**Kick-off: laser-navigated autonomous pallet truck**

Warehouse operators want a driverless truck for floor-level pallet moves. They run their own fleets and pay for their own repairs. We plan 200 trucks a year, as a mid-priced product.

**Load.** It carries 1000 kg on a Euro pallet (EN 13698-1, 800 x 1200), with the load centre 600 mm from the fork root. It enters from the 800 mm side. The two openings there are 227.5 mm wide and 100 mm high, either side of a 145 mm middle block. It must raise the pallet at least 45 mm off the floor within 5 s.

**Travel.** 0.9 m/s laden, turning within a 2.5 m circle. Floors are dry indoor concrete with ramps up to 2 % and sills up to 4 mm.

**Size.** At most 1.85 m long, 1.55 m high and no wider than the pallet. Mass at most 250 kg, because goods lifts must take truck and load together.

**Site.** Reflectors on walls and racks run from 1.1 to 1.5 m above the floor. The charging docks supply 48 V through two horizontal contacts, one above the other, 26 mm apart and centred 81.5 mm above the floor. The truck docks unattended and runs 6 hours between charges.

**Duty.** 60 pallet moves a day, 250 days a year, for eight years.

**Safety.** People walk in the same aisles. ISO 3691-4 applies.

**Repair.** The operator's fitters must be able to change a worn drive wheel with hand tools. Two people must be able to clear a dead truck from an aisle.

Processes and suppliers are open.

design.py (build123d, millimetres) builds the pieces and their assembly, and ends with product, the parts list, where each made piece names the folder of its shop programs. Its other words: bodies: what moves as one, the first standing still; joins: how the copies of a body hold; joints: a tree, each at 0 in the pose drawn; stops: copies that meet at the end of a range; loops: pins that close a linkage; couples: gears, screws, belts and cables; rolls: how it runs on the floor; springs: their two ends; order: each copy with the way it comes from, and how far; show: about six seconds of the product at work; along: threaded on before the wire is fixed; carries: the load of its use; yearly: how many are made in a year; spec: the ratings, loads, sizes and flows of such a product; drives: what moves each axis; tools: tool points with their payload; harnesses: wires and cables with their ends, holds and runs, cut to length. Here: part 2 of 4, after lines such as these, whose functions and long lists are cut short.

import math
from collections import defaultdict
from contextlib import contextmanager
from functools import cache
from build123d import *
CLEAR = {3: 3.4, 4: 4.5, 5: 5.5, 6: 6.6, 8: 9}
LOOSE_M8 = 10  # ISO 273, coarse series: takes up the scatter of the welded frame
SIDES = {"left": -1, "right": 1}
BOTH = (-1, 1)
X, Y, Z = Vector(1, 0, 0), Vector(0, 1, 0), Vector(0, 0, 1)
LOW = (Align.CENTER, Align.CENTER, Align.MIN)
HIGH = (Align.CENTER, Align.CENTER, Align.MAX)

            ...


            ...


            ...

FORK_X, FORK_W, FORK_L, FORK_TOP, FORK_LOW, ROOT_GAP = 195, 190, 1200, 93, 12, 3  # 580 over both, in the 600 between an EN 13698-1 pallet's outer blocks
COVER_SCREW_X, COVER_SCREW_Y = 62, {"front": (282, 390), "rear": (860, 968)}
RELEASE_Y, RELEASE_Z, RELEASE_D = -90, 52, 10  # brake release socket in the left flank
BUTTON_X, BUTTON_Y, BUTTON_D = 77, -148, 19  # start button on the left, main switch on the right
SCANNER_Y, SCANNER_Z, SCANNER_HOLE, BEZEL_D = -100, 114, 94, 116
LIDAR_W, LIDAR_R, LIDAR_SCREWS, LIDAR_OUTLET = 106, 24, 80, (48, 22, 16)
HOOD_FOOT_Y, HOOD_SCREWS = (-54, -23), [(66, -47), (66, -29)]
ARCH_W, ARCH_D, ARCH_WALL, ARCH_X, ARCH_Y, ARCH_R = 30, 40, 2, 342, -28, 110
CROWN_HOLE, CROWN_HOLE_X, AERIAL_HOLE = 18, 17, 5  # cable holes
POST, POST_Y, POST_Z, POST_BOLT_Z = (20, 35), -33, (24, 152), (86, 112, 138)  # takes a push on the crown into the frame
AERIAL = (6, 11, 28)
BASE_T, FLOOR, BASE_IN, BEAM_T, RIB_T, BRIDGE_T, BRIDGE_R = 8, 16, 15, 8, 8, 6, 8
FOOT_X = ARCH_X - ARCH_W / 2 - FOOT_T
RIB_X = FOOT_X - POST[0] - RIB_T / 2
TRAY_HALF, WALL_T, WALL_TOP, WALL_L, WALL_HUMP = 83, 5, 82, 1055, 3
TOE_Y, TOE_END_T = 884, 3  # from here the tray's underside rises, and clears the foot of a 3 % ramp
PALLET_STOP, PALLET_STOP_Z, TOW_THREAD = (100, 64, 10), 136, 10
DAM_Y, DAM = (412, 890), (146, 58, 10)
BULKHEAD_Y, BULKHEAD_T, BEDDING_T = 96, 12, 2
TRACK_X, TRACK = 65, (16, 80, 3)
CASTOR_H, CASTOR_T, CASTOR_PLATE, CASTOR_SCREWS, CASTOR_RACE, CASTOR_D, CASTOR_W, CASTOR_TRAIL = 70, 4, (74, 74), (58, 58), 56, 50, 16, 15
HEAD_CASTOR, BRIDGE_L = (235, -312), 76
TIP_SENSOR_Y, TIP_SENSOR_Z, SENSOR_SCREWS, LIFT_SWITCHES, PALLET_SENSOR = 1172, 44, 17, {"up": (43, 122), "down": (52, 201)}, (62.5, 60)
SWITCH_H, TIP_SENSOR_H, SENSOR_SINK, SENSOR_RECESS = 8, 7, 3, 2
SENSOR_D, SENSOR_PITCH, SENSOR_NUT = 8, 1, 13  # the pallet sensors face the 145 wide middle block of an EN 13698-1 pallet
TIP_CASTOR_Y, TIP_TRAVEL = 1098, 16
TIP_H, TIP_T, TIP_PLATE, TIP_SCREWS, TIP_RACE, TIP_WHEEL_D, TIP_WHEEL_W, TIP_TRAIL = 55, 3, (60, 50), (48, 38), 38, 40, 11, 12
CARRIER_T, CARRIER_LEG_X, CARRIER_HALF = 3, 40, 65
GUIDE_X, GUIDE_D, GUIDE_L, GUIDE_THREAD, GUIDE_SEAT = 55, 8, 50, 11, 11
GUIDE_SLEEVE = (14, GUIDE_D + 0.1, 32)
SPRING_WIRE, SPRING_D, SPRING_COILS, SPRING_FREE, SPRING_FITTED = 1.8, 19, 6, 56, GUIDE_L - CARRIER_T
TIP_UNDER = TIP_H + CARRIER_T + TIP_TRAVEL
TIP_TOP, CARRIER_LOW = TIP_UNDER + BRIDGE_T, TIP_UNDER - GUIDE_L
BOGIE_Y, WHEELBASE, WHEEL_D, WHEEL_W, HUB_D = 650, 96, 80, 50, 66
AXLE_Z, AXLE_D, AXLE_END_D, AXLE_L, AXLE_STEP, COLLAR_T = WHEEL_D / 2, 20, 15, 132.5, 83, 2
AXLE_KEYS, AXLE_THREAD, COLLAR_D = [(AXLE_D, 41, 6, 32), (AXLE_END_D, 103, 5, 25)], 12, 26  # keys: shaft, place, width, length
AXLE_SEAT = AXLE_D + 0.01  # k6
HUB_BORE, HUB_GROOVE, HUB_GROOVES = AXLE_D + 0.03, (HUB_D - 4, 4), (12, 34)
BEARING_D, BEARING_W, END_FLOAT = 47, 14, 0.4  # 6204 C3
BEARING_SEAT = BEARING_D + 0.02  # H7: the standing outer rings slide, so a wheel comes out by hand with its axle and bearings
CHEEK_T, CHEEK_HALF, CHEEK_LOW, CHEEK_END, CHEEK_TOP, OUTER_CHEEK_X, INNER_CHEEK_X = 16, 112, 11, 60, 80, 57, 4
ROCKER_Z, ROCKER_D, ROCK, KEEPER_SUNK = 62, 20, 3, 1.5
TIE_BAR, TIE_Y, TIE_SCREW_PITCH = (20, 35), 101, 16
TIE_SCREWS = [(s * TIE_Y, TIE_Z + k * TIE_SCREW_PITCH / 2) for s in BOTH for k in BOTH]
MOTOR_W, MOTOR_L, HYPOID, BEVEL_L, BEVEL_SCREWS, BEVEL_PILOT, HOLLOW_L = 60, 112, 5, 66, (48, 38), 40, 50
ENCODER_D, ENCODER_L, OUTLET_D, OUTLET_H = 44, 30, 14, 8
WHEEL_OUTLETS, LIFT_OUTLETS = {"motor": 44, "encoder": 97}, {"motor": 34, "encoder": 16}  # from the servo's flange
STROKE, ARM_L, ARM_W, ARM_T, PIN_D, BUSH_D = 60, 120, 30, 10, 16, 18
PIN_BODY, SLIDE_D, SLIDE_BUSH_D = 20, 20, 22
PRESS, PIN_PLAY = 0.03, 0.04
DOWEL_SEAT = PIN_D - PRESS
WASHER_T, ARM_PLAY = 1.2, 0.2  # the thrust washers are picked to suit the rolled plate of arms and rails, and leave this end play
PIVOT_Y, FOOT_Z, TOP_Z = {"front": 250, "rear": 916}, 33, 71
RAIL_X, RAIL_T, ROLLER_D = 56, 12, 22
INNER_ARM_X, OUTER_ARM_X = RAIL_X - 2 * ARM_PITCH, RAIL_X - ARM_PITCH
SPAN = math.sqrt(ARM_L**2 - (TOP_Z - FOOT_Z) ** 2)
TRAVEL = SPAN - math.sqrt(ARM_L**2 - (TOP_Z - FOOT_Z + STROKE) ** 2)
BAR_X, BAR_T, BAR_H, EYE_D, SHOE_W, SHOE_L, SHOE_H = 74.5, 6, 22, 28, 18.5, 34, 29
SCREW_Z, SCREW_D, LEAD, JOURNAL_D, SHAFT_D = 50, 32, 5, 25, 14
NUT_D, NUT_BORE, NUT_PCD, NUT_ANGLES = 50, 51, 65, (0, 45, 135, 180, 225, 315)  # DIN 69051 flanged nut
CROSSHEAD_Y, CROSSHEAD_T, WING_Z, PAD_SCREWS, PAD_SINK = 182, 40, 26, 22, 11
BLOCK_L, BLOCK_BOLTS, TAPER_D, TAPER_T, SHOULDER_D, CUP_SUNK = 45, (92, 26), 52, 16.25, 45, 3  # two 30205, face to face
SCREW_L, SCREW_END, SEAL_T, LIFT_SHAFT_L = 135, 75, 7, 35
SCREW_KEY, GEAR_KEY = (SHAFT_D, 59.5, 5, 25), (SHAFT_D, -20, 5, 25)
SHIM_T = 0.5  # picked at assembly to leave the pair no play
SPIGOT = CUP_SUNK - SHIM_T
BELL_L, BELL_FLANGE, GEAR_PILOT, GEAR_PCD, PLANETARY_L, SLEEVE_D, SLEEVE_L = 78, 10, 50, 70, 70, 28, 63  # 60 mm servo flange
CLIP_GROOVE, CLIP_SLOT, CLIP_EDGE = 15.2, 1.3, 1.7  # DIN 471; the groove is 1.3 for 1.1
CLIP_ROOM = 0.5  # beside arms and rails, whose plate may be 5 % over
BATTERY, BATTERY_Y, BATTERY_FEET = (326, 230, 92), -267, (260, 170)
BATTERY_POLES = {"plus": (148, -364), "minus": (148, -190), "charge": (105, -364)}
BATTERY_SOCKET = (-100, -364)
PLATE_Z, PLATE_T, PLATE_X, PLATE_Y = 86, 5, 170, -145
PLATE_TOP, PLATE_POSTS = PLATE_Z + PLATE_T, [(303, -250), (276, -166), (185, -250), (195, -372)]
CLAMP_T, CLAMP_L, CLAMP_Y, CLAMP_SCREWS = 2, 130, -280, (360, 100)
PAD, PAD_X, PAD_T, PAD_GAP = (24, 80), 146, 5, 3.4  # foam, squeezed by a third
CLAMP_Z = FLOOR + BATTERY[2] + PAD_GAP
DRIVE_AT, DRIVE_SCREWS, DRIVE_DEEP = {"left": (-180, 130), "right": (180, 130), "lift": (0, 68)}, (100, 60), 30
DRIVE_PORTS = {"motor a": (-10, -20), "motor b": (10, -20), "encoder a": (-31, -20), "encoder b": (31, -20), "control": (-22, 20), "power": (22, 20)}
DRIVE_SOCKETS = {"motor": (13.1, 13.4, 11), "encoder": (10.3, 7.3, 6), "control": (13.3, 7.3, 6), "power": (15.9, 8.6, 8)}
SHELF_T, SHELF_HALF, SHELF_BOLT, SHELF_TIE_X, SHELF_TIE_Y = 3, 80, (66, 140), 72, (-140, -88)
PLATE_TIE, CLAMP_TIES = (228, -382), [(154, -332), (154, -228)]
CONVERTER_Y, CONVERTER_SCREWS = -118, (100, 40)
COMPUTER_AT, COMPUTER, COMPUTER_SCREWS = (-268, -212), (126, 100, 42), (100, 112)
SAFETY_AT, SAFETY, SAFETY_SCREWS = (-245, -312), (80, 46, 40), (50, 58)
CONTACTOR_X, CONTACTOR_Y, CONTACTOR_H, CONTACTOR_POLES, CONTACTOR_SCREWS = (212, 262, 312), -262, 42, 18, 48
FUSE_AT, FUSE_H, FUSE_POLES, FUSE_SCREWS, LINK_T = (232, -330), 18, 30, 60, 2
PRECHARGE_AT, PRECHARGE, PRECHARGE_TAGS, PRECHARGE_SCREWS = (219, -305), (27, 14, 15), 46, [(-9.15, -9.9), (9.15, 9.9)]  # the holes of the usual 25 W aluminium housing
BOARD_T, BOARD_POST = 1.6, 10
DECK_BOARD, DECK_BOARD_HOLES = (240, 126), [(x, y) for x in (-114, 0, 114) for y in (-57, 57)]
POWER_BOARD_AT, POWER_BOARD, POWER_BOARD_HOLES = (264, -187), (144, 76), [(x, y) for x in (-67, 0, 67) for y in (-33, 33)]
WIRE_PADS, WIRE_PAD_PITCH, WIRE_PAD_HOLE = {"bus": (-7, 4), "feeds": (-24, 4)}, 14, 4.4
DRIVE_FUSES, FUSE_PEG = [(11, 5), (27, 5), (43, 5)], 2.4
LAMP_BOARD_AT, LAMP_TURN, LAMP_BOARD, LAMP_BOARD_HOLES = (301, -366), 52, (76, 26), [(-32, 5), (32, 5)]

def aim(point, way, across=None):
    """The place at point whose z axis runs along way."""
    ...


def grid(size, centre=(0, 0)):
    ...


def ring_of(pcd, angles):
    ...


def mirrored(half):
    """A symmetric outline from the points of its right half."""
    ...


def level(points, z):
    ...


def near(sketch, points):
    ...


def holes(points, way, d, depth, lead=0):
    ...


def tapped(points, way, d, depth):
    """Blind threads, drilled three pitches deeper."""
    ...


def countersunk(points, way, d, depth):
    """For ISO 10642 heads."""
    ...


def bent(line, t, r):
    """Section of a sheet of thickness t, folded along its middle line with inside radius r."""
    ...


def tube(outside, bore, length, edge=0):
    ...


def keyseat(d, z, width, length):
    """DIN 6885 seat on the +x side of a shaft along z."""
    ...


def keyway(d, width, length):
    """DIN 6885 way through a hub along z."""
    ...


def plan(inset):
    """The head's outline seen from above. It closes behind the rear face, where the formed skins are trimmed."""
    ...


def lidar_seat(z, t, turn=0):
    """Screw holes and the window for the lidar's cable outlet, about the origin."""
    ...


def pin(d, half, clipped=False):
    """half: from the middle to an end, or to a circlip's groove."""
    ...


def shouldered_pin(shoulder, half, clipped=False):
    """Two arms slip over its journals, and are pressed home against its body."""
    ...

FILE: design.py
FOOT_CLIP_X, TOP_CLIP_X = INNER_ARM_X + ARM_T + CLIP_ROOM, RAIL_X + RAIL_T + CLIP_ROOM
ROLLER, BEARING_SPACER = (ROLLER_D, PIN_D + 0.03, TOP_CLIP_X - FOOT_CLIP_X - 0.2, 0.5), (31, JOURNAL_D + 0.1, 4, 0.3)


def make_foot_pin(): return pin(PIN_D, FOOT_CLIP_X, clipped=True)
def make_roller_pin(): return shouldered_pin(INNER_ARM_X, TOP_CLIP_X, clipped=True)
def make_top_pin(): return shouldered_pin(OUTER_ARM_X, RAIL_X + RAIL_T)
def make_centre_pin(): return shouldered_pin(INNER_ARM_X, OUTER_ARM_X + ARM_T)
def make_slide_axle(): return pin(SLIDE_D, TRAY_HALF + WALL_T - 1)
def make_roller(): return tube(*ROLLER)
def make_bearing_spacer(): return tube(*BEARING_SPACER)
def make_thrust_washer(): return tube(26, PIN_D + 0.3, WASHER_T)


def make_shoe():
    with BuildPart() as shoe:
        with BuildSketch():
            with Locations((0, FLOOR + TRACK[2] - FOOT_Z)):
                RectangleRounded(SHOE_L, SHOE_H, 2, align=(Align.CENTER, Align.MIN))
        extrude(amount=SHOE_W / 2, both=True)
        holes([(0, 0, SHOE_W / 2)], -Z, SLIDE_D, SHOE_W, lead=0.5)
        holes([(-SHOE_L / 2, 0, 0)], X, 5, SHOE_L / 2)
    return shoe.part


def make_tie_bar():
    eyes = [(CROSSHEAD_Y, SCREW_Z), *[(y + SPAN, FOOT_Z) for y in PIVOT_Y.values()]]
    with BuildPart() as bar:
        with BuildSketch():
            Polygon(*[(y, z - BAR_H / 2) for y, z in eyes], *[(y, z + BAR_H / 2) for y, z in reversed(eyes)], align=None)
            with Locations(*eyes):
                SlotOverall(SHOE_L, EYE_D)
            with Locations((eyes[1][0], FOOT_Z - EYE_D / 2)):  # the pull of both scissors passes this eye
                Polygon(*mirrored([(SHOE_L / 2, 0), (1.5 * SHOE_L, EYE_D / 2), (SHOE_L / 2, EYE_D + 5)]), align=None)
        extrude(amount=BAR_T / 2, both=True)
        holes(level(eyes[:1], BAR_T / 2), -Z, DOWEL_SEAT, BAR_T)
        holes(level(eyes[1:], BAR_T / 2), -Z, SLIDE_D, BAR_T)
    return bar.part


def make_crosshead():
    """The nut's flange bears on its upper face; the nut has play in the bore, and is tightened where the screw puts it."""
    end, wing = BAR_X - 0.5, WING_Z - SCREW_Z
    with BuildPart() as crosshead:
        with BuildSketch() as outline:
            Polygon(*mirrored([(22, -32), (40, wing), (end, wing), (end, 13), (30, 32)]), align=None)
            fillet([v for v in outline.vertices() if abs(v.X) < end - 1], 12)
        extrude(amount=CROSSHEAD_T / 2, both=True)
        holes([(0, 0, CROSSHEAD_T / 2)], -Z, NUT_BORE, CROSSHEAD_T, lead=0.5)
        tapped(level(ring_of(NUT_PCD, NUT_ANGLES), CROSSHEAD_T / 2), -Z, 8, 16)
        for s in BOTH:
            holes([(s * end, 0, 0)], X * -s, DOWEL_SEAT, 25, lead=0.5)
        tapped([(x, wing, z) for x, z in grid((2 * TRACK_X, PAD_SCREWS))], Y, 4, 8)
    return crosshead.part


def make_crosshead_pad():
    t = WING_Z - FLOOR - TRACK[2]
    with BuildPart() as pad:
        with BuildSketch():
            RectangleRounded(TRACK[0], CROSSHEAD_T, 2)
        extrude(amount=t)
        holes([(0, s * PAD_SCREWS / 2, t) for s in BOTH], -Z, CLEAR[4], t, lead=(PAD_SINK - CLEAR[4]) / 2)  # the heads lie 1 under the running face
    return pad.part


def block_outline():
    low, wing = SCREW_Z - FLOOR - 1, SCREW_Z - WING_Z
    with BuildSketch() as outline:
        Polygon(*mirrored([(26, -low), (40, -wing), (56, -wing), (56, wing), (40, wing), (26, low)]), align=None)
        fillet(near(outline, grid((80, 2 * wing))), 12)
        fillet(near(outline, grid((112, 2 * wing))), 5)
    return outline.sketch


def make_thrust_block():
    """Its bore opens at z = 0, toward the motor."""
    with BuildPart() as block:
        extrude(block_outline(), -BLOCK_L, dir=Z)
        holes([(0, 0, 0)], -Z, TAPER_D - PRESS, CUP_SUNK + 2 * TAPER_T, lead=0.5)  # P7
        holes([(0, 0, -BLOCK_L)], Z, SHOULDER_D, BLOCK_L, lead=0.5)  # H8, for the shaft seal
        holes(level(grid(BLOCK_BOLTS), 0), -Z, LOOSE_M8, BLOCK_L)
    return block.part


def make_bedding():
    """Poured between thrust block and bulkhead once the screw lies true to its tracks: it takes up the weld's pull."""
    with BuildPart() as bedding:
        extrude(block_outline(), BEDDING_T, dir=Z)
        with BuildSketch():
            with Locations((0, SHOULDER_D)):
                SlotCenterToCenter(2 * SHOULDER_D, SHOULDER_D + 1, rotation=90)
        extrude(amount=BEDDING_T, mode=Mode.SUBTRACT)
        holes(level(grid(BLOCK_BOLTS), 0), Z, LOOSE_M8, BEDDING_T)
    return bedding.part


def bell_neck():
    with BuildSketch() as neck:
        RectangleRounded(MOTOR_W, MOTOR_W, 5)
    return neck.sketch


def make_bell_housing():
    """Its spigot clamps the bearings' outer rings through the shim; the gearbox sits on its top."""
    with BuildPart() as bell:
        extrude(block_outline(), BELL_FLANGE, dir=Z)
        extrude(bell_neck(), BELL_L)
        Cylinder(TAPER_D / 2 - 0.04, SPIGOT, align=HIGH)
        chamfer(bell.edges().sort_by(Axis.Z)[0], 0.5)
        holes([(0, 0, -SPIGOT)], Z, SHOULDER_D, BELL_L + SPIGOT)
        holes([(0, 0, BELL_L)], -Z, GEAR_PILOT, 4, lead=0.5)
        holes(level(grid(BLOCK_BOLTS), 0), Z, LOOSE_M8, BELL_FLANGE)
        tapped(level(ring_of(GEAR_PCD, range(45, 360, 90)), BELL_L), -Z, 5, 12)
    return bell.part


def make_coupling_sleeve():
    with BuildPart() as sleeve:
        add(tube(SLEEVE_D, SHAFT_D, SLEEVE_L, 0.5))
        keyway(SHAFT_D, 5, SLEEVE_L)
    return sleeve.part


# ---------------------------------------------------------------- bogie

def cheek():
    """The face toward the wheels lies at z = 0; y is the height above the floor."""
    axles = [(s * WHEELBASE / 2, AXLE_Z, 0) for s in BOTH]
    with BuildPart() as part:
        with BuildSketch() as outline:
            Polygon(*mirrored([(CHEEK_HALF, CHEEK_LOW), (CHEEK_HALF, CHEEK_END), (0, CHEEK_TOP)]), align=None)
            fillet(outline.vertices(), 4)
        extrude(amount=-CHEEK_T)
        holes(axles, -Z, BEARING_SEAT, BEARING_W + END_FLOAT / 2, lead=0.5)
        holes(axles, -Z, BEVEL_PILOT, CHEEK_T)
        holes([(0, ROCKER_Z, 0)], -Z, ROCKER_D + 3, CHEEK_T, lead=0.5)
        holes(level(TIE_SCREWS, -CHEEK_T), Z, CLEAR[8], CHEEK_T)
        holes(level(TIE_SCREWS, -CHEEK_T), Z, 14, 8.5)
    return part.part


def make_outer_cheek(): return cheek()


def make_inner_cheek():
    with BuildPart() as part:
        add(cheek())
        holes([(x, y, 0) for s in BOTH for x, y in grid(BEVEL_SCREWS, (s * WHEELBASE / 2, AXLE_Z))], -Z, 5, CHEEK_T)
    return part.part


def make_cheek_tie():
    """Joins the cheeks ahead of a wheel, and scrapes it."""
    half = (OUTER_CHEEK_X - INNER_CHEEK_X) / 2
    with BuildPart() as tie:
        Box(*TIE_BAR, 2 * half)
        for s in BOTH:
            tapped([(0, k * TIE_SCREW_PITCH / 2, s * half) for k in BOTH], Z * -s, 8, 16)
    return tie.part


def make_wheel_axle():
    with BuildPart() as axle:
        Cylinder(AXLE_SEAT / 2, AXLE_STEP, align=LOW)
        Cylinder(AXLE_END_D / 2, AXLE_L, align=LOW)
        chamfer([e for e in axle.edges().filter_by(GeomType.CIRCLE) if e.radius > AXLE_END_D / 2 + 1 or e.center().Z > AXLE_STEP + 1], 0.5)
        with Locations((0, 0, BEARING_W)):
            Cylinder(COLLAR_D / 2, COLLAR_T, align=LOW)
        for key in AXLE_KEYS:
            keyseat(*key)
        tapped([(0, 0, AXLE_L)], -Z, 6, AXLE_THREAD)
    return axle.part


def hub_rim():
    """The tread is bonded to the knurled and primed rim, and keyed by two grooves."""
    with BuildPart() as rim:
        Cylinder(HUB_D / 2, WHEEL_W, align=LOW)
        with Locations(*[(0, 0, z) for z in HUB_GROOVES]):
            add(tube(HUB_D + 2, *HUB_GROOVE), mode=Mode.SUBTRACT)
    return rim.part


def make_wheel_hub():
    with BuildPart() as hub:
        add(hub_rim())
        Cylinder(COLLAR_D / 2, WHEEL_W + 1, align=LOW)  # bears on the inner ring only
        holes([(0, 0, WHEEL_W + 1)], -Z, HUB_BORE, WHEEL_W + 1, lead=0.5)
        holes([(0, 0, 0)], Z, HUB_BORE, 1, lead=0.5)
        keyway(AXLE_D, 6, WHEEL_W + 1)
    return hub.part


def make_wheel_tread():
    with BuildPart() as tread:
        with BuildSketch(Plane.XZ) as half:  # crowned by the mould's draft
            shoulders = [(WHEEL_D / 2 - WHEEL_W / 2 * tan(0.5), z) for z in (0, WHEEL_W)]
            Polygon((0, 0), shoulders[0], (WHEEL_D / 2, WHEEL_W / 2), shoulders[1], (0, WHEEL_W), align=None)
            fillet(near(half, shoulders), 2)
        revolve(axis=Axis.Z)
        add(hub_rim(), mode=Mode.SUBTRACT)
    return tread.part


LONG_SPACER = TRAY_HALF + INNER_CHEEK_X - CHEEK_T - 1
SPACER_X = 0.2 - TRAY_HALF


def make_long_spacer():
    with BuildPart() as spacer:
        add(tube(SLEEVE_D, ROCKER_D + 0.1, LONG_SPACER, 0.5))
        keeper = [(0, SLEEVE_D / 2, LONG_SPACER / 2)]
        holes(keeper, -Y, CLEAR[5], SLEEVE_D / 2)
        holes(keeper, -Y, 10, KEEPER_SUNK)
    return spacer.part


def make_rocker_pin():
    """A screw through the long spacer, which is shut in between wall and cheek, locks it in the tray."""
    with BuildPart() as part:
        add(pin(ROCKER_D, TRAY_HALF + WALL_T))
        tapped([(0, ROCKER_D / 2, SPACER_X + LONG_SPACER / 2)], -Y, 5, 11)
    return part.part


# ---------------------------------------------------------------- equipment mounts and boards

def make_scanner_shelf():
    """The origin lies under the scanner, on the shelf."""
    back = -BEAM_T - SHELF_T / 2 - SCANNER_Y
    with BuildPart() as shelf:
        extrude(Plane.YZ * bent([(-50, -SHELF_T / 2), (back, -SHELF_T / 2), (back, SHELF_BOLT[1] - SCANNER_Z + 14)], SHELF_T, SHELF_T), SHELF_HALF, both=True)
        lidar_seat(0, SHELF_T, 90)
        holes(level(mirrored([(SHELF_TIE_X, y - SCANNER_Y) for y in SHELF_TIE_Y]), 0), -Z, 6, SHELF_T)  # for cable ties
        holes([(x, y - SCANNER_Y, 0) for x, y in mirrored(HOOD_SCREWS)], -Z, 5, SHELF_T)
        holes([(x, back - SHELF_T / 2, z - SCANNER_Z) for x, z in mirrored([SHELF_BOLT])], Y, CLEAR[6], SHELF_T)
    return shelf.part


def lamp_place(side):
    return Pos(side * LAMP_BOARD_AT[0], LAMP_BOARD_AT[1]) * Rot(0, 0, side * LAMP_TURN)


def spots(place, points):
    return [tuple((place * Pos(*p)).position)[:2] for p in points]


CONTACTOR_FIXINGS = [(x, CONTACTOR_Y + s * CONTACTOR_SCREWS / 2) for x in CONTACTOR_X for s in BOTH]
FUSE_FIXINGS = [(FUSE_AT[0] + s * FUSE_SCREWS / 2, FUSE_AT[1]) for s in BOTH]


def equipment_plate(side, m4, m3):
    with BuildPart() as plate:
        with BuildSketch() as outline:
            add(plan(BASE_IN))
            with Locations((side * (PLATE_X + 150), PLATE_Y - 125)):
                Rectangle(300, 250, mode=Mode.INTERSECT)
        extrude(amount=-PLATE_T, dir=Z)
        countersunk([(side * x, y, 0) for x, y in PLATE_POSTS], -Z, 5, PLATE_T)
        holes([(x, y, 0) for x, y in grid(CLAMP_SCREWS, (0, CLAMP_Y)) if x * side > 0], -Z, 5, PLATE_T)
        holes(level(m4, 0), -Z, 4, PLATE_T)
        holes([(side * PLATE_TIE[0], PLATE_TIE[1], 0)], -Z, 6, PLATE_T)
        holes(level(m3 + spots(lamp_place(side), LAMP_BOARD_HOLES), 0), -Z, 3, PLATE_T)
    return plate.part


def make_control_plate(): return equipment_plate(-1, grid(COMPUTER_SCREWS, COMPUTER_AT) + grid(SAFETY_SCREWS, SAFETY_AT), [])
def make_power_plate(): return equipment_plate(1, CONTACTOR_FIXINGS + FUSE_FIXINGS, spots(Pos(*POWER_BOARD_AT), POWER_BOARD_HOLES) + spots(Pos(*PRECHARGE_AT), PRECHARGE_SCREWS))


def make_battery_clamp():
    leg, top, foot = BATTERY[0] / 2 + 4, CLAMP_Z + CLAMP_T / 2, PLATE_TOP + CLAMP_T / 2
    with BuildPart() as clamp:
        extrude(Plane.XZ * bent(mirrored([(CLAMP_SCREWS[0] / 2 + 9, foot), (leg, foot), (leg, top)]), CLAMP_T, CLAMP_T), CLAMP_L / 2, both=True)
        holes(level(grid(CLAMP_SCREWS), PLATE_TOP), Z, CLEAR[5], CLAMP_T)
        holes(level(DECK_BOARD_HOLES, CLAMP_Z), Z, 4.2, CLAMP_T)
        holes([(x, y - CLAMP_Y + 5 * k, CLAMP_Z) for x, y in mirrored(CLAMP_TIES) for k in BOTH], Z, 4, CLAMP_T)  # for cable ties
    return clamp.part


def make_battery_pad():
    with BuildPart() as pad:
        with BuildSketch():
            RectangleRounded(*PAD, 5)
        extrude(amount=PAD_T)
    return pad.part


def make_bus_link():
    reach = CONTACTOR_X[1] - CONTACTOR_X[0] - CONTACTOR_POLES
    with BuildPart() as link:
        with BuildSketch():
            SlotCenterToCenter(reach, 13)
            with GridLocations(reach, 0, 2, 1):
                Circle(CLEAR[5] / 2, mode=Mode.SUBTRACT)
        extrude(amount=LINK_T)
    return link.part


def board(size, fixings):
    with BuildPart() as part:
        Box(*size, BOARD_T, align=LOW)
        holes(level(fixings, 0), Z, 3.2, BOARD_T)
    return part.part


def make_deck_board(): return board(DECK_BOARD, DECK_BOARD_HOLES)
def make_lamp_board(): return board(LAMP_BOARD, LAMP_BOARD_HOLES)


def make_power_board():
    with BuildPart() as part:
        add(board(POWER_BOARD, POWER_BOARD_HOLES))
        holes([(x, y + k * WIRE_PAD_PITCH / 2, 0) for x, y in WIRE_PADS.values() for k in BOTH], Z, WIRE_PAD_HOLE, BOARD_T)
        holes(level(DRIVE_FUSES, 0), Z, FUSE_PEG, BOARD_T)
    return part.part


# ---------------------------------------------------------------- bought units

def slab(w, d, r, z0, z1):
    with BuildSketch(Plane.XY.offset(z0)) as outline:
        RectangleRounded(w, d, r)
    extrude(outline.sketch, z1 - z0)


def socket(point, way, w, h, depth):
    with Locations(aim(point, way)):
        Box(w, h, depth, align=HIGH, mode=Mode.SUBTRACT)


def make_wheel_servo():
    """Flange at z = 0, then stator, brake and encoder cap."""
    with BuildPart() as servo:
        Box(MOTOR_W, MOTOR_W, MOTOR_L - ENCODER_L, align=LOW)
        chamfer(servo.edges().filter_by(Axis.Z), 17)
        with Locations((0, 0, 54)):  # joint between stator and brake
            add(tube(90, MOTOR_W - 3, 1), mode=Mode.SUBTRACT)
        Cylinder(ENCODER_D / 2, MOTOR_L, align=LOW)
        fillet(servo.edges().sort_by(Axis.Z)[-1], 3)
        with Locations((0, 0, WHEEL_OUTLETS["encoder"])):  # seat of the encoder's plug
            Box(ENCODER_D / 2, OUTLET_D, OUTLET_D, align=(Align.MAX, Align.CENTER, Align.CENTER))
    return servo.part


def make_servo_plug():
    with BuildPart() as plug:
        Cylinder(OUTLET_D / 2, OUTLET_H, align=LOW)
        chamfer(plug.edges().sort_by(Axis.Z)[-1], 1)
    return plug.part


def make_lift_servo():
    """The same motor, with two glands toward +x."""
    with BuildPart() as servo:
        add(make_wheel_servo())
        with Locations(*[aim((MOTOR_W / 2, 0, z), X) for z in LIFT_OUTLETS.values()]):
            Cylinder(OUTLET_D / 2, OUTLET_H, align=LOW)
    return servo.part


def bevel_gearbox(way):
    """The mounting face lies at z = 0 and the case above it; the motor sits toward way * x."""
    with BuildPart() as case:
        with Locations((0, HYPOID - 1, 0)):
            Box(MOTOR_W, MOTOR_W + 2, MOTOR_W, align=LOW)
        fillet(case.edges().filter_by(Axis.Z), 3)
        with Locations(aim((0, HYPOID, MOTOR_W / 2), X * way)):  # planetary stage
            Cylinder(MOTOR_W / 2 - 1, BEVEL_L, align=LOW)
        Cylinder(BEVEL_PILOT / 2 - 0.02, 1.5, align=HIGH)
        Hole(12.55)
        holes(level(grid(BEVEL_SCREWS), MOTOR_W), -Z, CLEAR[5], MOTOR_W)
        holes(level(grid(BEVEL_SCREWS), MOTOR_W), -Z, 9.5, 10)
    return case.part


def make_front_gearbox(): return bevel_gearbox(1)
def make_rear_gearbox(): return bevel_gearbox(-1)


def make_hollow_shaft():
    with BuildPart() as shaft:
        add(tube(25, AXLE_END_D, MOTOR_W, 0.5))
        keyway(AXLE_END_D, 5, MOTOR_W)
        holes([(0, 0, MOTOR_W)], -Z, 21, MOTOR_W - HOLLOW_L)
    return shaft.part


def make_lift_gearbox():
    with BuildPart() as case:
        slab(MOTOR_W, MOTOR_W, 4, 0, 8)
        Cylinder(MOTOR_W / 2 - 0.5, PLANETARY_L, align=LOW)
        Cylinder(GEAR_PILOT / 2 - 0.02, 3, align=HIGH)
        holes([(0, 0, -3)], Z, 17.1, 23)
        holes(level(ring_of(GEAR_PCD, range(45, 360, 90)), 0), Z, CLEAR[5], 8)
    return case.part


def make_lift_shaft():
    with BuildPart() as shaft:
        Cylinder(SHAFT_D / 2, LIFT_SHAFT_L, align=HIGH)
        chamfer(shaft.edges().sort_by(Axis.Z)[0], 0.5)
        with Locations((0, 0, -4.8)):
            Cylinder(8.5, 24.7, align=LOW)
        keyseat(*GEAR_KEY)
    return shaft.part


def make_ball_screw():
    """The shoulder lies at z = 0, the seal's plain land and the thread below it, the journal and drive end above."""
    with BuildPart() as screw:
        Cylinder(SCREW_D / 2, SCREW_L, align=HIGH)
        Cylinder((JOURNAL_D + 0.01) / 2, 31, align=LOW)  # k6
        Cylinder(JOURNAL_D / 2, 44.25, align=LOW)
        Cylinder(SHAFT_D / 2, SCREW_END, align=LOW)
        ends = screw.edges().filter_by(GeomType.CIRCLE).sort_by(Axis.Z)
        chamfer([ends[0], ends[-1]], 0.5)
        keyseat(*SCREW_KEY)
    return screw.part

def make_ball_nut():
    with BuildPart() as nut:
        Cylinder(40, 12, align=LOW)
        Box(80, 62, 12, align=LOW, mode=Mode.INTERSECT)
        Cylinder(NUT_D / 2, 40, align=HIGH)
        chamfer(nut.edges().sort_by(Axis.Z)[0], 0.8)
        Hole(SCREW_D / 2 + 0.2)
        with Locations(Rot(0, 0, 22.5) * aim((39, 0, 6), X)):  # grease nipple
            Cylinder(4, 5, align=LOW)
            Cone(2, 3.25, 11, align=LOW)
        holes(level(ring_of(NUT_PCD, NUT_ANGLES), 0), Z, CLEAR[8], 12)
    return nut.part


def make_taper_cup():
    with BuildPart() as cup:
        Cylinder(TAPER_D / 2, 13, align=LOW)
        fillet(cup.edges().sort_by(Axis.Z)[0], 1)
        Cone(20.5, 23.7, 13, align=LOW, mode=Mode.SUBTRACT)
    return cup.part


def make_taper_cone():
    with BuildPart() as cone:
        with BuildSketch(Plane.XZ):
            Polygon((12.5, 1.25), (16, 1.25), (16, 3.25), (21.25, 3.25), (23.65, 13), (20, 14), (20, TAPER_T), (12.5, TAPER_T), align=None)
        revolve(axis=Axis.Z)
    return cone.part


def make_lock_nut():
    with BuildPart() as nut:
        add(tube(38, JOURNAL_D, 7, 0.5))
        with PolarLocations(19, 4):
            Box(4, 5, 7, align=LOW, mode=Mode.SUBTRACT)
    return nut.part


def make_bearing_outer(): return tube(BEARING_D, 29.2, BEARING_W, 0.3)
def make_bearing_inner(): return tube(28.6, AXLE_D, BEARING_W)
def make_arm_bush(): return tube(BUSH_D, PIN_D + 0.02, ARM_T, 0.2)
def make_slide_bush(): return tube(SLIDE_BUSH_D, SLIDE_D + 0.02, ARM_T, 0.2)
def make_rocker_bush(): return tube(ROCKER_D + 3, ROCKER_D + 0.02, 15, 0.3)
def make_bearing_shim(): return tube(TAPER_D - 0.2, 42, SHIM_T)
def make_axle_washer(): return tube(18, 6.4, 3)


def make_shaft_seal():
    outside, lip = SHOULDER_D / 2, SCREW_D / 2
    with BuildPart() as seal:
        with BuildSketch(Plane.XZ):
            Polygon((lip + 1, 0), (outside, 0), (outside, SEAL_T), (outside - 1.5, SEAL_T), (outside - 1.5, 1.5), (lip + 2.5, 1.5), (lip + 2.5, SEAL_T - 1), (lip, SEAL_T - 1), (lip, SEAL_T - 2), align=None)
        revolve(axis=Axis.Z)
    return seal.part


def make_grommet():
    with BuildPart() as part:
        add(tube(CROWN_HOLE + 2.5, 11, 3 * ARCH_WALL, 0.8))
        with Locations((0, 0, ARCH_WALL)):
            add(tube(CROWN_HOLE + 6, CROWN_HOLE, ARCH_WALL), mode=Mode.SUBTRACT)
    return part.part


def make_aerial():
    """An inverted F, whose ground plane is the steel leg at x = 0; its lead leaves by a boss through the leg's wall."""
    with BuildPart() as aerial:
        Box(*AERIAL, align=(Align.MIN, Align.CENTER, Align.CENTER))
        chamfer(aerial.edges().group_by(Axis.X)[-1], 0.5)
        with Locations(aim((0, 0, 0), -X)):
            Cylinder(AERIAL_HOLE / 2 - 0.1, ARCH_WALL + 0.5, align=LOW)
    return aerial.part


def make_circlip():
    with BuildPart() as clip:
        with BuildSketch():
            with Locations((0, 0.4)):
                Circle(CLIP_GROOVE / 2 + 1.8)
            with Locations((0, -8.5)):
                RectangleRounded(10, 4.5, 1.5)
            Circle(CLIP_GROOVE / 2, mode=Mode.SUBTRACT)
            Rectangle(3.3, 15, align=(Align.CENTER, Align.MAX), mode=Mode.SUBTRACT)
            with Locations((-3.3, -9), (3.3, -9)):
                Circle(0.85, mode=Mode.SUBTRACT)
        extrude(amount=1)
    return clip.part


def make_key(width, length):
    """Lies in its seat: the shaft runs along z, the seat's floor is x = 0."""
    with BuildPart() as key:
        with BuildSketch(Plane.YZ):
            SlotOverall(length, width, rotation=90)
        extrude(amount=width)
    return key.part


def make_dowel(d, length):
    with BuildPart() as dowel:
        Cylinder(d / 2, length, align=LOW)
        chamfer(dowel.edges().filter_by(GeomType.CIRCLE), d / 10)
    return dowel.part


def castor_plate(h, t, size, screws, m, race):
    with BuildPart() as plate:
        slab(*size, 6, h - t, h)
        with Locations((0, 0, h)):
            Cylinder(race / 2, 2 * t + 1, align=HIGH)  # ball race
            Cylinder(8, 4 * t, align=HIGH)  # king pin
        holes(level(grid(screws), h), -Z, CLEAR[m], t)
    return plate.part


def castor_fork(h, t, race, d, trail):
    with BuildPart() as fork:
        with BuildSketch(Plane.YZ):
            Polygon((trail - 10, d / 2 - 4), (trail + 10, d / 2), (race / 2 - 4, h - 4 * t), (6 - race / 2, h - 4 * t), align=None)
            with Locations((trail, d / 2)):
                Circle(12)
                Circle(5.05, mode=Mode.SUBTRACT)
        extrude(amount=7, both=True)
        with Locations((0, 0, h - 2 * t - 1.1)):
            Cylinder(race / 2, 2 * t, align=HIGH)
            Cylinder(8.05, 2 * t - 1, align=HIGH, mode=Mode.SUBTRACT)
    return fork.part


def castor_wheels(d, w):
    with BuildPart() as wheels:
        with Locations(*[(0, 0, s * (7.2 + w / 2)) for s in BOTH]):
            Cylinder(d / 2, w)
        fillet(wheels.edges().filter_by(GeomType.CIRCLE), 2)
        Cylinder(5, 2 * w + 16)
    return wheels.part


def make_castor_plate(): return castor_plate(CASTOR_H, CASTOR_T, CASTOR_PLATE, CASTOR_SCREWS, 6, CASTOR_RACE)
def make_castor_fork(): return castor_fork(CASTOR_H, CASTOR_T, CASTOR_RACE, CASTOR_D, CASTOR_TRAIL)
def make_castor_wheel(): return castor_wheels(CASTOR_D, CASTOR_W)
def make_tip_castor_plate(): return castor_plate(TIP_H, TIP_T, TIP_PLATE, TIP_SCREWS, 5, TIP_RACE)
def make_tip_castor_fork(): return castor_fork(TIP_H, TIP_T, TIP_RACE, TIP_WHEEL_D, TIP_TRAIL)
def make_tip_castor_wheel(): return castor_wheels(TIP_WHEEL_D, TIP_WHEEL_W)


def make_guide_screw():
    """Its shoulder ends at z = 0."""
    with BuildPart() as screw:
        Cylinder(3, GUIDE_THREAD, align=HIGH)
        Cylinder((GUIDE_D - 0.02) / 2, GUIDE_L, align=LOW)
        with Locations((0, 0, GUIDE_L)):
            Cylinder(6.5, 5.5, align=LOW)
        ends = screw.edges().sort_by(Axis.Z)
        chamfer([ends[0], ends[-1]], 0.6)
        with BuildSketch(Plane.XY.offset(GUIDE_L + 5.5)):
            RegularPolygon(2, 6, major_radius=False)
        extrude(amount=-3.3, mode=Mode.SUBTRACT)
    return screw.part


def make_lidar_base():
    with BuildPart() as base:
        slab(LIDAR_W, LIDAR_W, LIDAR_R, 0, 14)
        with Locations(aim((LIDAR_W / 2 - LIDAR_R, LIDAR_W / 2 - LIDAR_R, 8), Vector(cos(30), sin(30), 0))):  # earth stud
            Cylinder(3, LIDAR_R + 8, align=LOW)
        holes(level(grid((LIDAR_SCREWS, LIDAR_SCREWS)), 0), Z, 5, 10)
    return base.part


def make_lidar_plug():  # angled system plug with the power and Ethernet leads
    with BuildPart() as plug:
        slab(*LIDAR_OUTLET[:2], 3, -LIDAR_OUTLET[2], 0)
    return plug.part


def make_lidar_body():
    with BuildPart() as body:
        slab(LIDAR_W, LIDAR_W, LIDAR_R, 14, 38)
        fillet(body.edges().group_by(Axis.Z)[-1], 3)
        with BuildSketch(Plane.XY.offset(38)):
            with Locations((0, 3)):
                RectangleRounded(LIDAR_W - 12, LIDAR_W - 14, 20)
        extrude(amount=20)
        fillet(body.edges().group_by(Axis.Z)[-1], 4)
    return body.part


def make_lidar_window():
    with BuildPart() as window:
        with Locations((0, 0, 58)):
            Cone(38, 34, 47, align=LOW)
    return window.part


def make_lidar_cap():
    with BuildPart() as cap:
        with Locations((0, 0, 105)):
            Cylinder(45, 11, align=LOW)
        chamfer(cap.edges().sort_by(Axis.Z)[-1], 6)
    return cap.part


def make_stop_body():
    with BuildPart() as body:
        Cylinder(14.5, 5, align=LOW)
        fillet(body.edges().sort_by(Axis.Z)[-1], 1.2)
        Cylinder(11, 22, align=HIGH)
        socket((0, 0, -22), -Z, 12.7, 6.1, 5)
    return body.part


def make_stop_head():
    with BuildPart() as head:
        with BuildSketch(Plane.XZ) as half:
            Polygon((0, 5), (14, 5), (14, 10), (16, 11), (16, 17), (15, 18), (17.5, 20), (17.5, 25), (20, 27), (20, 33), (0, 34), align=None)
            fillet(near(half, [(20, 33), (20, 27)]), 1.5)
        revolve(axis=Axis.Z)
    return head.part


def panel_nut(outside, d, height):
    with BuildPart() as nut:
        add(tube(outside, d, height))
        with PolarLocations(outside / 2, 8):
            Cylinder(1.2, height, align=LOW, mode=Mode.SUBTRACT)
    return nut.part


def make_stop_nut(): return panel_nut(28, 22, 5)
def make_button_nut(): return panel_nut(25, BUTTON_D, 3)
def make_release_nut(): return panel_nut(16, RELEASE_D, 3)


def make_release_socket():
    with BuildPart() as body:
        Cylinder(7, 3, align=LOW)
        chamfer(body.edges().sort_by(Axis.Z)[-1], 1)
        Cylinder(RELEASE_D / 2, 12, align=HIGH)
        holes([(0, 0, 3)], -Z, 8, 7)
    return body.part


def make_panel_button():
    with BuildPart() as button:
        Cylinder(12, 2, align=LOW)
        chamfer(button.edges().sort_by(Axis.Z)[-1], 1)
        Cylinder(8, 2.5, align=LOW)
        Cylinder(BUTTON_D / 2, 18, align=HIGH)
        socket((0, 0, -18), -Z, 6.1, 4.8, 4.5)
    return button.part


def block_sensor(w, h):
    with BuildPart() as sensor:
        slab(w, 26, 1, 0, h)
        screws = [(0, s * SENSOR_SCREWS / 2, h) for s in BOTH]
        holes(screws, -Z, 3.2, h)
        holes(screws, -Z, 6, SENSOR_SINK)
    return sensor.part


def make_lift_switch(): return block_sensor(8, SWITCH_H)
def make_tip_sensor(): return block_sensor(20, TIP_SENSOR_H)


def make_pallet_sensor():
    with BuildPart() as sensor:
        with BuildSketch():
            RegularPolygon(SENSOR_NUT / 2, 6, major_radius=False, rotation=30)
        extrude(amount=4)
        Cylinder(SENSOR_D / 2, 24, align=LOW)
        Cylinder(SENSOR_D / 2, BEAM_T - SENSOR_RECESS, align=HIGH)
    return sensor.part


def make_battery():
    w, d, h = BATTERY
    poles = [(x, y - BATTERY_Y, h) for x, y in BATTERY_POLES.values()]
    with BuildPart() as battery:
        slab(w, d, 8, 0, h)
        fillet(battery.edges().group_by(Axis.Z)[-1], 3)
        with Locations(*grid(BATTERY_FEET)):
            Cylinder(8, 4, align=HIGH)
        with Locations(*poles):
            Cylinder(7, 4, align=LOW)
        holes([(x, y, z + 4) for x, y, z in poles], -Z, 5, 12)
        with Locations((0, 92, h)):  # isolator knob, under the hatch
            Cylinder(12, 3, align=LOW)
            Box(24, 5, 8, align=LOW)
        socket((BATTERY_SOCKET[0], BATTERY_SOCKET[1] - BATTERY_Y, h), Z, 7.3, 7.3, 6)
    return battery.part


def make_pole_boot():
    """Grips the pole's boss; the lug leaves along +x."""
    with BuildPart() as boot:
        Cylinder(9, 14, align=LOW)
        fillet(boot.edges().sort_by(Axis.Z)[-1], 2)
        Cylinder(6.9, 12, align=LOW, mode=Mode.SUBTRACT)
        with Locations((0, 0, 3)):
            Box(10, 11, 9, align=(Align.MIN, Align.CENTER, Align.MIN), mode=Mode.SUBTRACT)
    return boot.part


def flanged_case(size, screws):
    """A case on a 3 mm mounting flange with four M4 holes."""
    with BuildPart() as case:
        slab(*size[:2], 3, 0, size[2])
        chamfer(case.edges().group_by(Axis.Z)[-1], 1)
        slab(max(size[0], screws[0] + 10), max(size[1], screws[1] + 10), 3, 0, 3)
        holes(level(grid(screws), 0), Z, CLEAR[4], 3)
    return case.part


def make_servo_drive():
    with BuildPart() as drive:
        add(flanged_case((88, 76, DRIVE_DEEP), DRIVE_SCREWS))
        for port, at in DRIVE_PORTS.items():
            socket((*at, DRIVE_DEEP), Z, *DRIVE_SOCKETS[port.split()[0]])
        with Locations((*DRIVE_PORTS["power"], DRIVE_DEEP - 0.5)):  # the XT60's two pins
            with GridLocations(7.2, 0, 2, 1):
                Cylinder(1.75, 8, align=HIGH)
    return drive.part


def make_converter():
    with BuildPart() as converter:
        add(flanged_case((88, 56, 22), CONVERTER_SCREWS))
        socket((44, 0, 13), X, 10, 10, 9)
    return converter.part


COMPUTER_PORTS = {"deck": ((COMPUTER[0] / 2, 36, 30), X, (13.9, 13.4, 2)), "power": ((COMPUTER[0] / 2, -30, 33), X, (7.3, 7.3, 6)),
                  "arch": ((-48, COMPUTER[1] / 2, 18), Y, (13.9, 13.4, 2)), "aerial": ((-28, COMPUTER[1] / 2, 32), Y, (8.4, 8.4, 4))}


def make_computer():
    with BuildPart() as computer:
        add(flanged_case(COMPUTER, COMPUTER_SCREWS))
        with Locations((-6, 0, COMPUTER[2])):  # cooling fins
            with GridLocations(8, 0, 13, 1):
                Box(4, 76, 6, align=HIGH, mode=Mode.SUBTRACT)
        for point, way, size in COMPUTER_PORTS.values():
            socket(point, way, *size)
    return computer.part


def make_safety_controller():
    with BuildPart() as controller:
        add(flanged_case(SAFETY, SAFETY_SCREWS))
        socket((SAFETY[0] / 2, 0, 33), X, 37.3, 7.3, 6)
    return controller.part


def make_contactor():
    poles = [(s * CONTACTOR_POLES / 2, 0, CONTACTOR_H) for s in BOTH]
    with BuildPart() as contactor:
        Cylinder(19, CONTACTOR_H - 3, align=LOW)
        fillet(contactor.edges().sort_by(Axis.Z)[-1], 2)
        slab(14, CONTACTOR_SCREWS + 10, 5, 0, 3)
        with Locations(*poles):
            Cylinder(5.5, 3, align=HIGH)
        holes(poles, -Z, 5, 12)
        holes([(0, s * CONTACTOR_SCREWS / 2, 0) for s in BOTH], Z, CLEAR[4], 3)
    return contactor.part


def make_main_fuse():
    with BuildPart() as fuse:
        slab(FUSE_SCREWS + 10, 20, 4, 0, 3)
        slab(FUSE_POLES + 16, 18, 3, 0, FUSE_H)
        slab(14, 12, 1, 0, FUSE_H + 6)
        holes([(s * FUSE_POLES / 2, 0, FUSE_H) for s in BOTH], -Z, 5, 12)
        holes([(s * FUSE_SCREWS / 2, 0, 0) for s in BOTH], Z, CLEAR[4], 3)
    return fuse.part


def make_precharge_resistor():
    with BuildPart() as resistor:
        Box(*PRECHARGE, align=LOW)
        chamfer(resistor.edges().filter_by(Axis.X).group_by(Axis.Z)[-1], 3)
        with BuildSketch():  # feet
            with Locations(*PRECHARGE_SCREWS):
                RectangleRounded(8, 8, 1)
                Circle(CLEAR[3] / 2, mode=Mode.SUBTRACT)
        extrude(amount=2)
        with Locations(aim((0, 0, PRECHARGE[2] / 2), X)):  # solder tags
            Cylinder(1, PRECHARGE_TAGS)
    return resistor.part


STUD, POST_THREAD = 6, {3: 6, 5: 12}


def make_standoff(d, length):
    with BuildPart() as post:
        with BuildSketch():
            RegularPolygon({3: 5.5, 5: 8}[d] / 2, 6, major_radius=False)
        extrude(amount=length)
        Cylinder(d / 2, STUD, align=HIGH)
        holes([(0, 0, length)], -Z, d, POST_THREAD[d])
    return post.part


def make_clinch_standoff(): return tube(4.2, 3, 8)


STANDARDS = {"Cap": "ISO4762 M", "Button": "ISO7380 M", "Countersunk": "ISO10642 M", "Set": "ISO4026 M", "Tapping": "TAPPING "}


def make_screw(kind, d, length):
    with BuildPart() as screw:
        Cylinder(d / 2, length, align=HIGH)
        chamfer(screw.edges().sort_by(Axis.Z)[0], 0.12 * d if kind != "Tapping" else 1.1)
        top, key = 0, {2.9: 2, 3: 2, 4: 2.5, 5: 3, 6: 4, 8: 5}[d]
        if kind == "Cap":
            top, key = d, {3: 2.5, 4: 3, 5: 4, 6: 5, 8: 6}[d]
            Cylinder({3: 5.5, 4: 7, 5: 8.5, 6: 10, 8: 13}[d] / 2, top, align=LOW)
            chamfer(screw.edges().sort_by(Axis.Z)[-1], d / 11)
        elif kind in ("Button", "Tapping"):
            top = 0.55 * d if kind == "Button" else 2.4
            Cylinder({6: 10.5, 8: 14}.get(d, 1.9 * d) / 2, top, align=LOW)
            fillet(screw.edges().sort_by(Axis.Z)[-1], 0.5 * d)
        elif kind == "Countersunk":
            Cone(d / 2, 1.12 * d, 0.62 * d, align=HIGH)
        else:
            key = d / 2
        with BuildSketch(Plane.XY.offset(top)):
            RegularPolygon(key / 2, 6, major_radius=False)
        extrude(amount=-0.45 * d, mode=Mode.SUBTRACT)
    return screw.part


# ---------------------------------------------------------------- where each copy goes, in the order of assembly

PLACES, BODIES, SCREWS = defaultdict(list), defaultdict(list, frame=[]), {}
ORDER, JOINS, JOINTS, LOOPS, COUPLES, STOPS, SPRINGS, DRIVES, WHEELS = [], [], [], [], [], [], [], [], []
BENCH = [ORDER]


def copy_of(piece, at, body="frame"):
    PLACES[piece].append(at)
    BODIES[body].append(f"{piece}-{len(PLACES[piece])}")
    return BODIES[body][-1]


def xyz(v):
    return [round(c, 3) + 0 for c in v]


def axis_of(at):
    return at.z_axis.direction


def step(copies, *moves):
    """moves: the way from their place outward."""
    way = {"path": [xyz(m) for m in moves]} if len(moves) > 1 else {"from": xyz(moves[0].normalized()), "travel": round(moves[0].length)} if moves else {}
    BENCH[-1].append({"put": list(copies), **way})


def put(piece, at, *moves, body="frame", **joins):
    name = copy_of(piece, at, body)
    step([name], *moves)
    JOINS.extend([name, other, how] for how, others in joins.items() for other in others)
    return name


@contextmanager
def group(name, *moves):
    BENCH.append([])
    yield
    steps = BENCH.pop()
    BENCH[-1].append({"group": name, "steps": steps})
    step(["@" + name], *moves)


def screws(kind, d, length, places, body="frame", moves=()):
    """Screws that clamp metal get medium threadlocker; those on plastics and terminals have a nylon patch."""
    piece = f"{kind} screw {'M' * (kind != 'Tapping')}{d}x{length}"
    SCREWS[piece] = (kind, d, length)
    names = [copy_of(piece, at, body) for at in places]
    step(names, *(moves or [axis_of(places[0]) * (length + 12)]))
    return names


def on(at, points, z, flip=False):
    return [at * Pos(x, y, z) * Rot(180 * flip, 0, 0) for x, y in points]


def joint(name, kind, carrier, at, axis, moves=None, **more):
    JOINTS.append({"name": name, "type": kind, "on": carrier, "moves": moves or name, "at": xyz(at), "axis": xyz(axis), **more})


HOME, BEAM_FACE = Location(), aim((0, -BEAM_T, 0), -Y)
BASE, BEAM, WALLS, BULKHEADS, TOES, TIP_BRACKETS = "Base plate-1", "Cross beam-1", {}, {}, {}, {}


def weld_frame():
    """MIG in a fixture, stitched, but unbroken beside the bogies and round the beam. The toes are butt welded and ground flush; the stainless tracks are TIG welded below their running faces.
    No bead lies where a part sits: pivot blocks are welded on their front and rear faces only, bulkheads to the floor and tip brackets from the rear only."""
    put("Base plate", Pos(0, 0, FLOOR))
    for side, s in SIDES.items():
        x = s * FORK_X
        TOES[side] = put("Tray toe", Pos(x, TOE_Y, FLOOR), Y * 20, weld=[BASE])
        for k in BOTH:
            for y in (CROSSHEAD_Y, *(y + SPAN for y in PIVOT_Y.values())):
                put("Slide track", Pos(x + k * TRACK_X, y - TRAVEL / 2, FLOOR), Z * 20, weld=[BASE if y < TOE_Y else TOES[side]])
        for y in PIVOT_Y.values():
            put("Pivot block", aim((x, y, FOOT_Z), X), Z * 50, weld=[BASE if y < TOE_Y else TOES[side]])
    put("Cross beam", aim((0, 0, 0), -Y), Z * 50, weld=[BASE])
    put("Pallet stop", aim((0, 0, PALLET_STOP_Z), Y), Y * 20, weld=[BEAM])
    for side, s in SIDES.items():
        x = s * FORK_X
        walls = [put("Fork wall", aim((x + k * s * (TRAY_HALF + WALL_T / 2), 0, 0), X), Z * 180, weld=[BASE, BEAM, TOES[side]]) for k in BOTH]
        WALLS[side, "inner"], WALLS[side, "outer"] = walls
        BULKHEADS[side] = put("Bulkhead", aim((x, BULKHEAD_Y + BULKHEAD_T, 0), -Y), Z * 90, weld=[BASE, *walls])
        TIP_BRACKETS[side] = put("Tip bracket", Pos(x, TIP_CASTOR_Y), Z * 90, weld=[TOES[side], *walls])
        bridge = put("Castor bridge", Pos(s * HEAD_CASTOR[0], HEAD_CASTOR[1]), Z * 50, weld=[BASE])
        rib = put("Head rib", aim((s * RIB_X, 0, 0), X), Z * 180, weld=[BASE, BEAM, bridge])
        put("Arch post", Pos(s * (FOOT_X - POST[0] / 2), POST_Y), X * s * 80, weld=[rib])


def fit_castor(name, piece, carrier, x, y, h, d, trail):
    at, hub = Pos(x, y), (x, y + trail, d / 2)
    parts = [copy_of(f"{piece} plate", at, carrier), copy_of(f"{piece} fork", at, name), copy_of(f"{piece} wheel", aim(hub, X), f"{name} wheel")]
    step(parts, Z * -90)
    joint(name, "hinge", carrier, (x, y, h - 11), Z)
    joint(f"{name} wheel", "hinge", name, hub, X)
    WHEELS.append([f"{name} wheel", parts[2]])


def fit_head_castor(side, s):
    x, y = s * HEAD_CASTOR[0], HEAD_CASTOR[1]
    fit_castor(f"{side} head castor", "Castor", "frame", x, y, CASTOR_H, CASTOR_D, CASTOR_TRAIL)
    screws("Button", 6, 10, on(Pos(x, y), grid(CASTOR_SCREWS), CASTOR_H - CASTOR_T, flip=True))


def fit_tip_castor(side, s):
    x, body = s * FORK_X, f"{side} tip carrier"
    at, guides = Pos(x, TIP_CASTOR_Y), mirrored([(GUIDE_X, 0)])
    joint(body, "slide", "frame", (x + GUIDE_X, TIP_CASTOR_Y, CARRIER_LOW + GUIDE_SLEEVE[2] / 2), Z, range=[0, TIP_TRAVEL])
    with group(body, Z * -90):
        carrier = put("Castor carrier", at, body=body)
        for place in on(at, guides, CARRIER_LOW + GUIDE_SLEEVE[2], flip=True):
            put("Guide sleeve", place, Z * 20, body=body, press=[carrier])
        fit_castor(f"{side} tip castor", "Tip castor", body, x, TIP_CASTOR_Y, TIP_H, TIP_WHEEL_D, TIP_TRAIL)
        screws("Button", 5, 6, on(at, grid(TIP_SCREWS), TIP_H - TIP_T, flip=True), body)
        for place in on(at, guides, CARRIER_LOW + CARRIER_T):
            SPRINGS.append({"copy": put("Castor spring", place, Z * 40, body=body), "from": [body, xyz(place.position)], "to": ["frame", xyz(place.position + Z * SPRING_FITTED)]})
    posts = [copy_of("Guide screw", place) for place in on(at, guides, TIP_UNDER, flip=True)]
    step(posts, Z * -70)
    STOPS.extend([{"joint": body, "at": 0, "between": [carrier, posts[0]]}, {"joint": body, "at": TIP_TRAVEL, "between": [carrier, TIP_BRACKETS[side]]}])


def fit_scissor(side, x, end, y):
    inner, outer, cover = f"{side} {end} inner arms", f"{side} {end} outer arms", f"{side} cover"
    foot, top, slide, roll = (y, FOOT_Z), (y, TOP_Z), (y + SPAN, FOOT_Z), (y + SPAN, TOP_Z)
    centre, top_pins = (y + SPAN / 2, (FOOT_Z + TOP_Z) / 2), []

    def at(k, out, point):
        return aim((x + k * out, *point), X * k)

    def bushed_arm(piece, body, k, out, rise, eyes, *moves):
        with group(f"{body} {k + 2}", *moves):
            name = put(piece, aim((x + k * (out + ARM_T / 2), *centre), X * -k, Vector(0, SPAN, rise * (TOP_Z - FOOT_Z))), body=body)
            for eye in eyes:
                put("Slide bush" if eye == slide else "Arm bush", at(k, out, eye), X * -k * 15, body=body, press=[name])
            if body == outer and k < 0:
                top_pins.append(put("Top pin", at(1, 0, top), X * 30, body=outer, press=[name]))
        return name

    with group(f"{side} {end} scissor", Z * 90):
        first = bushed_arm("Inner arm", inner, -1, INNER_ARM_X, 1, [foot])
        pins = [put(piece, at(1, 0, point), X * 50, body=inner, press=[first]) for piece, point in (("Centre pin", centre), ("Roller pin", roll))]
        second = bushed_arm("Inner arm", inner, 1, INNER_ARM_X, 1, [foot], X * 50)
        JOINS.extend([name, second, "press"] for name in pins)
        for k in BOTH:
            put("Thrust washer", at(k, INNER_ARM_X + ARM_T, centre), X * k * 40, body=inner)
            name = bushed_arm("Outer arm", outer, k, OUTER_ARM_X, -1, [centre, slide], X * k * 150)
        JOINS.append([top_pins[0], name, "press"])
        for k in BOTH:
            put("Thrust washer", at(k, OUTER_ARM_X + ARM_T, top), X * k * 30, body=outer)
            with group(f"{side} {end} rail {k + 2}", X * k * 30):
                name = put(f"{end.title()} rail", aim((x + k * COVER_SCREW_X, *top), X), body=cover)
                put("Arm bush", at(k, RAIL_X + 1, top), X * 15, body=cover, press=[name])
            put("Roller", at(k, INNER_ARM_X + ARM_T + 0.2, roll), X * k * 35, body=inner)
            put("Circlip", at(k, TOP_CLIP_X, roll), X * k * 10, body=inner)
    put("Foot pin", at(1, 0, foot), X * SIDES[side] * 140)
    for k in BOTH:
        put("Circlip", at(k, FOOT_CLIP_X, foot), X * k * 50)
    joint(inner, "hinge", "frame", (x, *foot), X)
    joint(outer, "hinge", inner, (x, *centre), X)
    LOOPS.append({"between": [outer, cover], "at": xyz((x, *top)), "axis": [1, 0, 0]})
    LOOPS.append({"between": [outer, f"{side} drawbar"], "at": xyz((x, *slide)), "axis": [1, 0, 0]})


def put_key(shaft_at, d, z, width, length, body):
    at = shaft_at * Pos((d - width - 1) / 2, 0, z)
    put(f"Key {width}x{length}", at, at.x_axis.direction * 8, body=body)


BLOCK_Y = BULKHEAD_Y - BEDDING_T - BLOCK_L
LIFT_MOTOR_Y = BLOCK_Y - BELL_L - PLANETARY_L


def fit_lift(side, s):
    x, bar, spindle = s * FORK_X, f"{side} drawbar", f"{side} screw"
    for out, y in LIFT_SWITCHES.values():
        at = Pos(x - s * out, y, FLOOR)
        put("Lift switch", at, Z * 80)
        screws("Cap", 3, 10, on(at, [(0, k * SENSOR_SCREWS / 2) for k in BOTH], SWITCH_H - SENSOR_SINK))
    for end, y in PIVOT_Y.items():
        fit_scissor(side, x, end, y)
    block_at, head_at = aim((x, BLOCK_Y, SCREW_Z), -Y), aim((x, CROSSHEAD_Y, SCREW_Z), Y, -X)
    deep, shallow = block_at * Pos(0, 0, -CUP_SUNK - 2 * TAPER_T), block_at * Pos(0, 0, -CUP_SUNK) * Rot(180, 0, 0)
    screw_at = deep * Pos(0, 0, 1.25)
    with group(f"{side} pull gear", Z * 170):
        shaft, nut = copy_of("Ball screw", screw_at, spindle), copy_of("Ball nut", head_at * Pos(0, 0, CROSSHEAD_T / 2), bar)
        step([shaft, nut])
        head = put("Crosshead", head_at, Y * -190, body=bar)
        screws("Cap", 8, 25, on(head_at, ring_of(NUT_PCD, NUT_ANGLES), CROSSHEAD_T / 2 + 12), bar)
        for k in BOTH:
            pad_at = aim((x + k * TRACK_X, CROSSHEAD_Y, WING_Z), -Z)
            put("Crosshead pad", pad_at, Z * -20, body=bar)
            screws("Countersunk", 4, 12, on(pad_at, [(0, j * PAD_SCREWS / 2) for j in BOTH], 6), bar)
        with group(f"{side} thrust block", Y * -100):
            block = put("Thrust block", block_at)
            put("Shaft seal", block_at * Pos(0, 0, -BLOCK_L), Y * 15, press=[block])
        for at in (deep, shallow):  # packed with grease for life
            cup, cone = copy_of("Taper bearing cup", at), copy_of("Taper bearing cone", at, spindle)
            step([cup, cone], Y * -90)
            JOINS.extend([[cup, block, "press"], [cone, shaft, "press"]])
        put("Bearing spacer", screw_at * Pos(0, 0, 30), Y * -55, body=spindle)
        put("Lock nut", screw_at * Pos(0, 0, 34), Y * -55, body=spindle)  # with a socket for slotted nuts
        put("Bearing shim", block_at * Pos(0, 0, -CUP_SUNK), Y * -55)
        put_key(screw_at, *SCREW_KEY, spindle)
        for k in BOTH:
            dowel = put("Dowel 16x30", aim((x + k * (BAR_X + BAR_T), CROSSHEAD_Y, SCREW_Z), X * -k), X * k * 35, body=bar, press=[head])
            put("Tie bar", aim((x + k * (BAR_X + BAR_T / 2), 0, 0), X), X * k * 15, body=bar, press=[dowel])
    for y in PIVOT_Y.values():
        shoes = [(x + k * (BAR_X - 0.2 - SHOE_W / 2), y + SPAN, FOOT_Z) for k in BOTH]
        way = Y if y < BOGIE_Y else -Y  # toward the bogie's bay, which is still empty
        for point in shoes:
            put("Shoe", aim(point, Z.cross(way), -way), way * 210, Z * 80, body=bar)
        put("Slide axle", aim((x, y + SPAN, FOOT_Z), X), X * s * 180, body=bar)  # tracks, rollers and nut are greased now, and at each service with the cover off
        screws("Set", 5, 8, [aim(Vector(point) + way * ((SLIDE_D - PIN_PLAY) / 2 + 8), way) for point in shoes], bar, (way * 200, Z * 80))
    for y, floor, way in zip(DAM_Y, (BASE, TOES[side]), (Y, -Y)):
        put("Dirt dam", aim((x, y, FLOOR + DAM[1] / 2), Y), way * 50, Z * 80, glue=[floor])
    gear_at = block_at * Pos(0, 0, BELL_L)
    with group(f"{side} lift motor", Y * -61, Z * 100):
        unit = [copy_of("Lift gearbox", gear_at), copy_of("Lift shaft", gear_at, spindle), copy_of("Lift servo", aim((x, LIFT_MOTOR_Y, SCREW_Z), -Y, X * -s))]
        step(unit)
        put_key(gear_at, *GEAR_KEY, spindle)
        put("Coupling sleeve", screw_at * Pos(0, 0, 44.35), Y * 40, body=spindle)
        put("Bell housing", block_at, Y * 80)
        screws("Cap", 5, 18, on(gear_at, ring_of(GEAR_PCD, range(45, 360, 90)), 8), moves=[Y * -205])
    screws("Cap", 8, 70, on(block_at, grid(BLOCK_BOLTS), BELL_FLANGE), moves=(Y * -130, Z * 100))  # driven past the motor with a long extension, and tightened once the bedding has cured
    bedding = copy_of("Bedding", aim((x, BULKHEAD_Y, SCREW_Z), -Y))
    ORDER.append({"put": [bedding], "in_place": "poured"})
    JOINS.append([bedding, BULKHEADS[side], "glue"])
    joint(f"{side} lift", "slide", "frame", (x, BOGIE_Y, FORK_TOP), Z, f"{side} cover", range=[0, STROKE])
    joint(bar, "slide", "frame", (x, CROSSHEAD_Y, SCREW_Z), -Y, range=[0, round(TRAVEL, 2)])
    joint(spindle, "hinge", "frame", (x, BLOCK_Y + CUP_SUNK + TAPER_T, SCREW_Z), Y)
    COUPLES.append({"follows": spindle, "drive": bar, "ratio": 360 / LEAD, "between": [shaft, nut], "unit": True})
    # At the bottom of the stroke the screw pulls 3.3 times the lift, friction included: 17 kN for the payload, 26 kN (23 of the gearmotor's 29 N m) for 8 kN, 36 kN at the drive's current limit.
    DRIVES.append({"joint": f"{side} lift", "by": unit[:2], "rated": 8000, "peak": 11000, "speed": 17, "brake": True})


def bogie_place(s):
    """Both bogies are alike, turned so that their wheels run outboard."""
    return Pos(s * FORK_X, BOGIE_Y) * Rot(0, 0, 90 - 90 * s)


def motor_place(s, k):
    return bogie_place(s) * aim((INNER_CHEEK_X - CHEEK_T - MOTOR_W / 2, k * (WHEELBASE / 2 + BEVEL_L), AXLE_Z + HYPOID), Y * k, X)


def plug_place(s, k, outlet):
    """A wheel servo's motor plug faces the outer wall, its encoder plug the inner one."""
    side, across = (1, MOTOR_W) if outlet == "motor" else (-1, ENCODER_D)
    return motor_place(s, k) * aim((side * across / 2, 0, WHEEL_OUTLETS[outlet]), X * side)
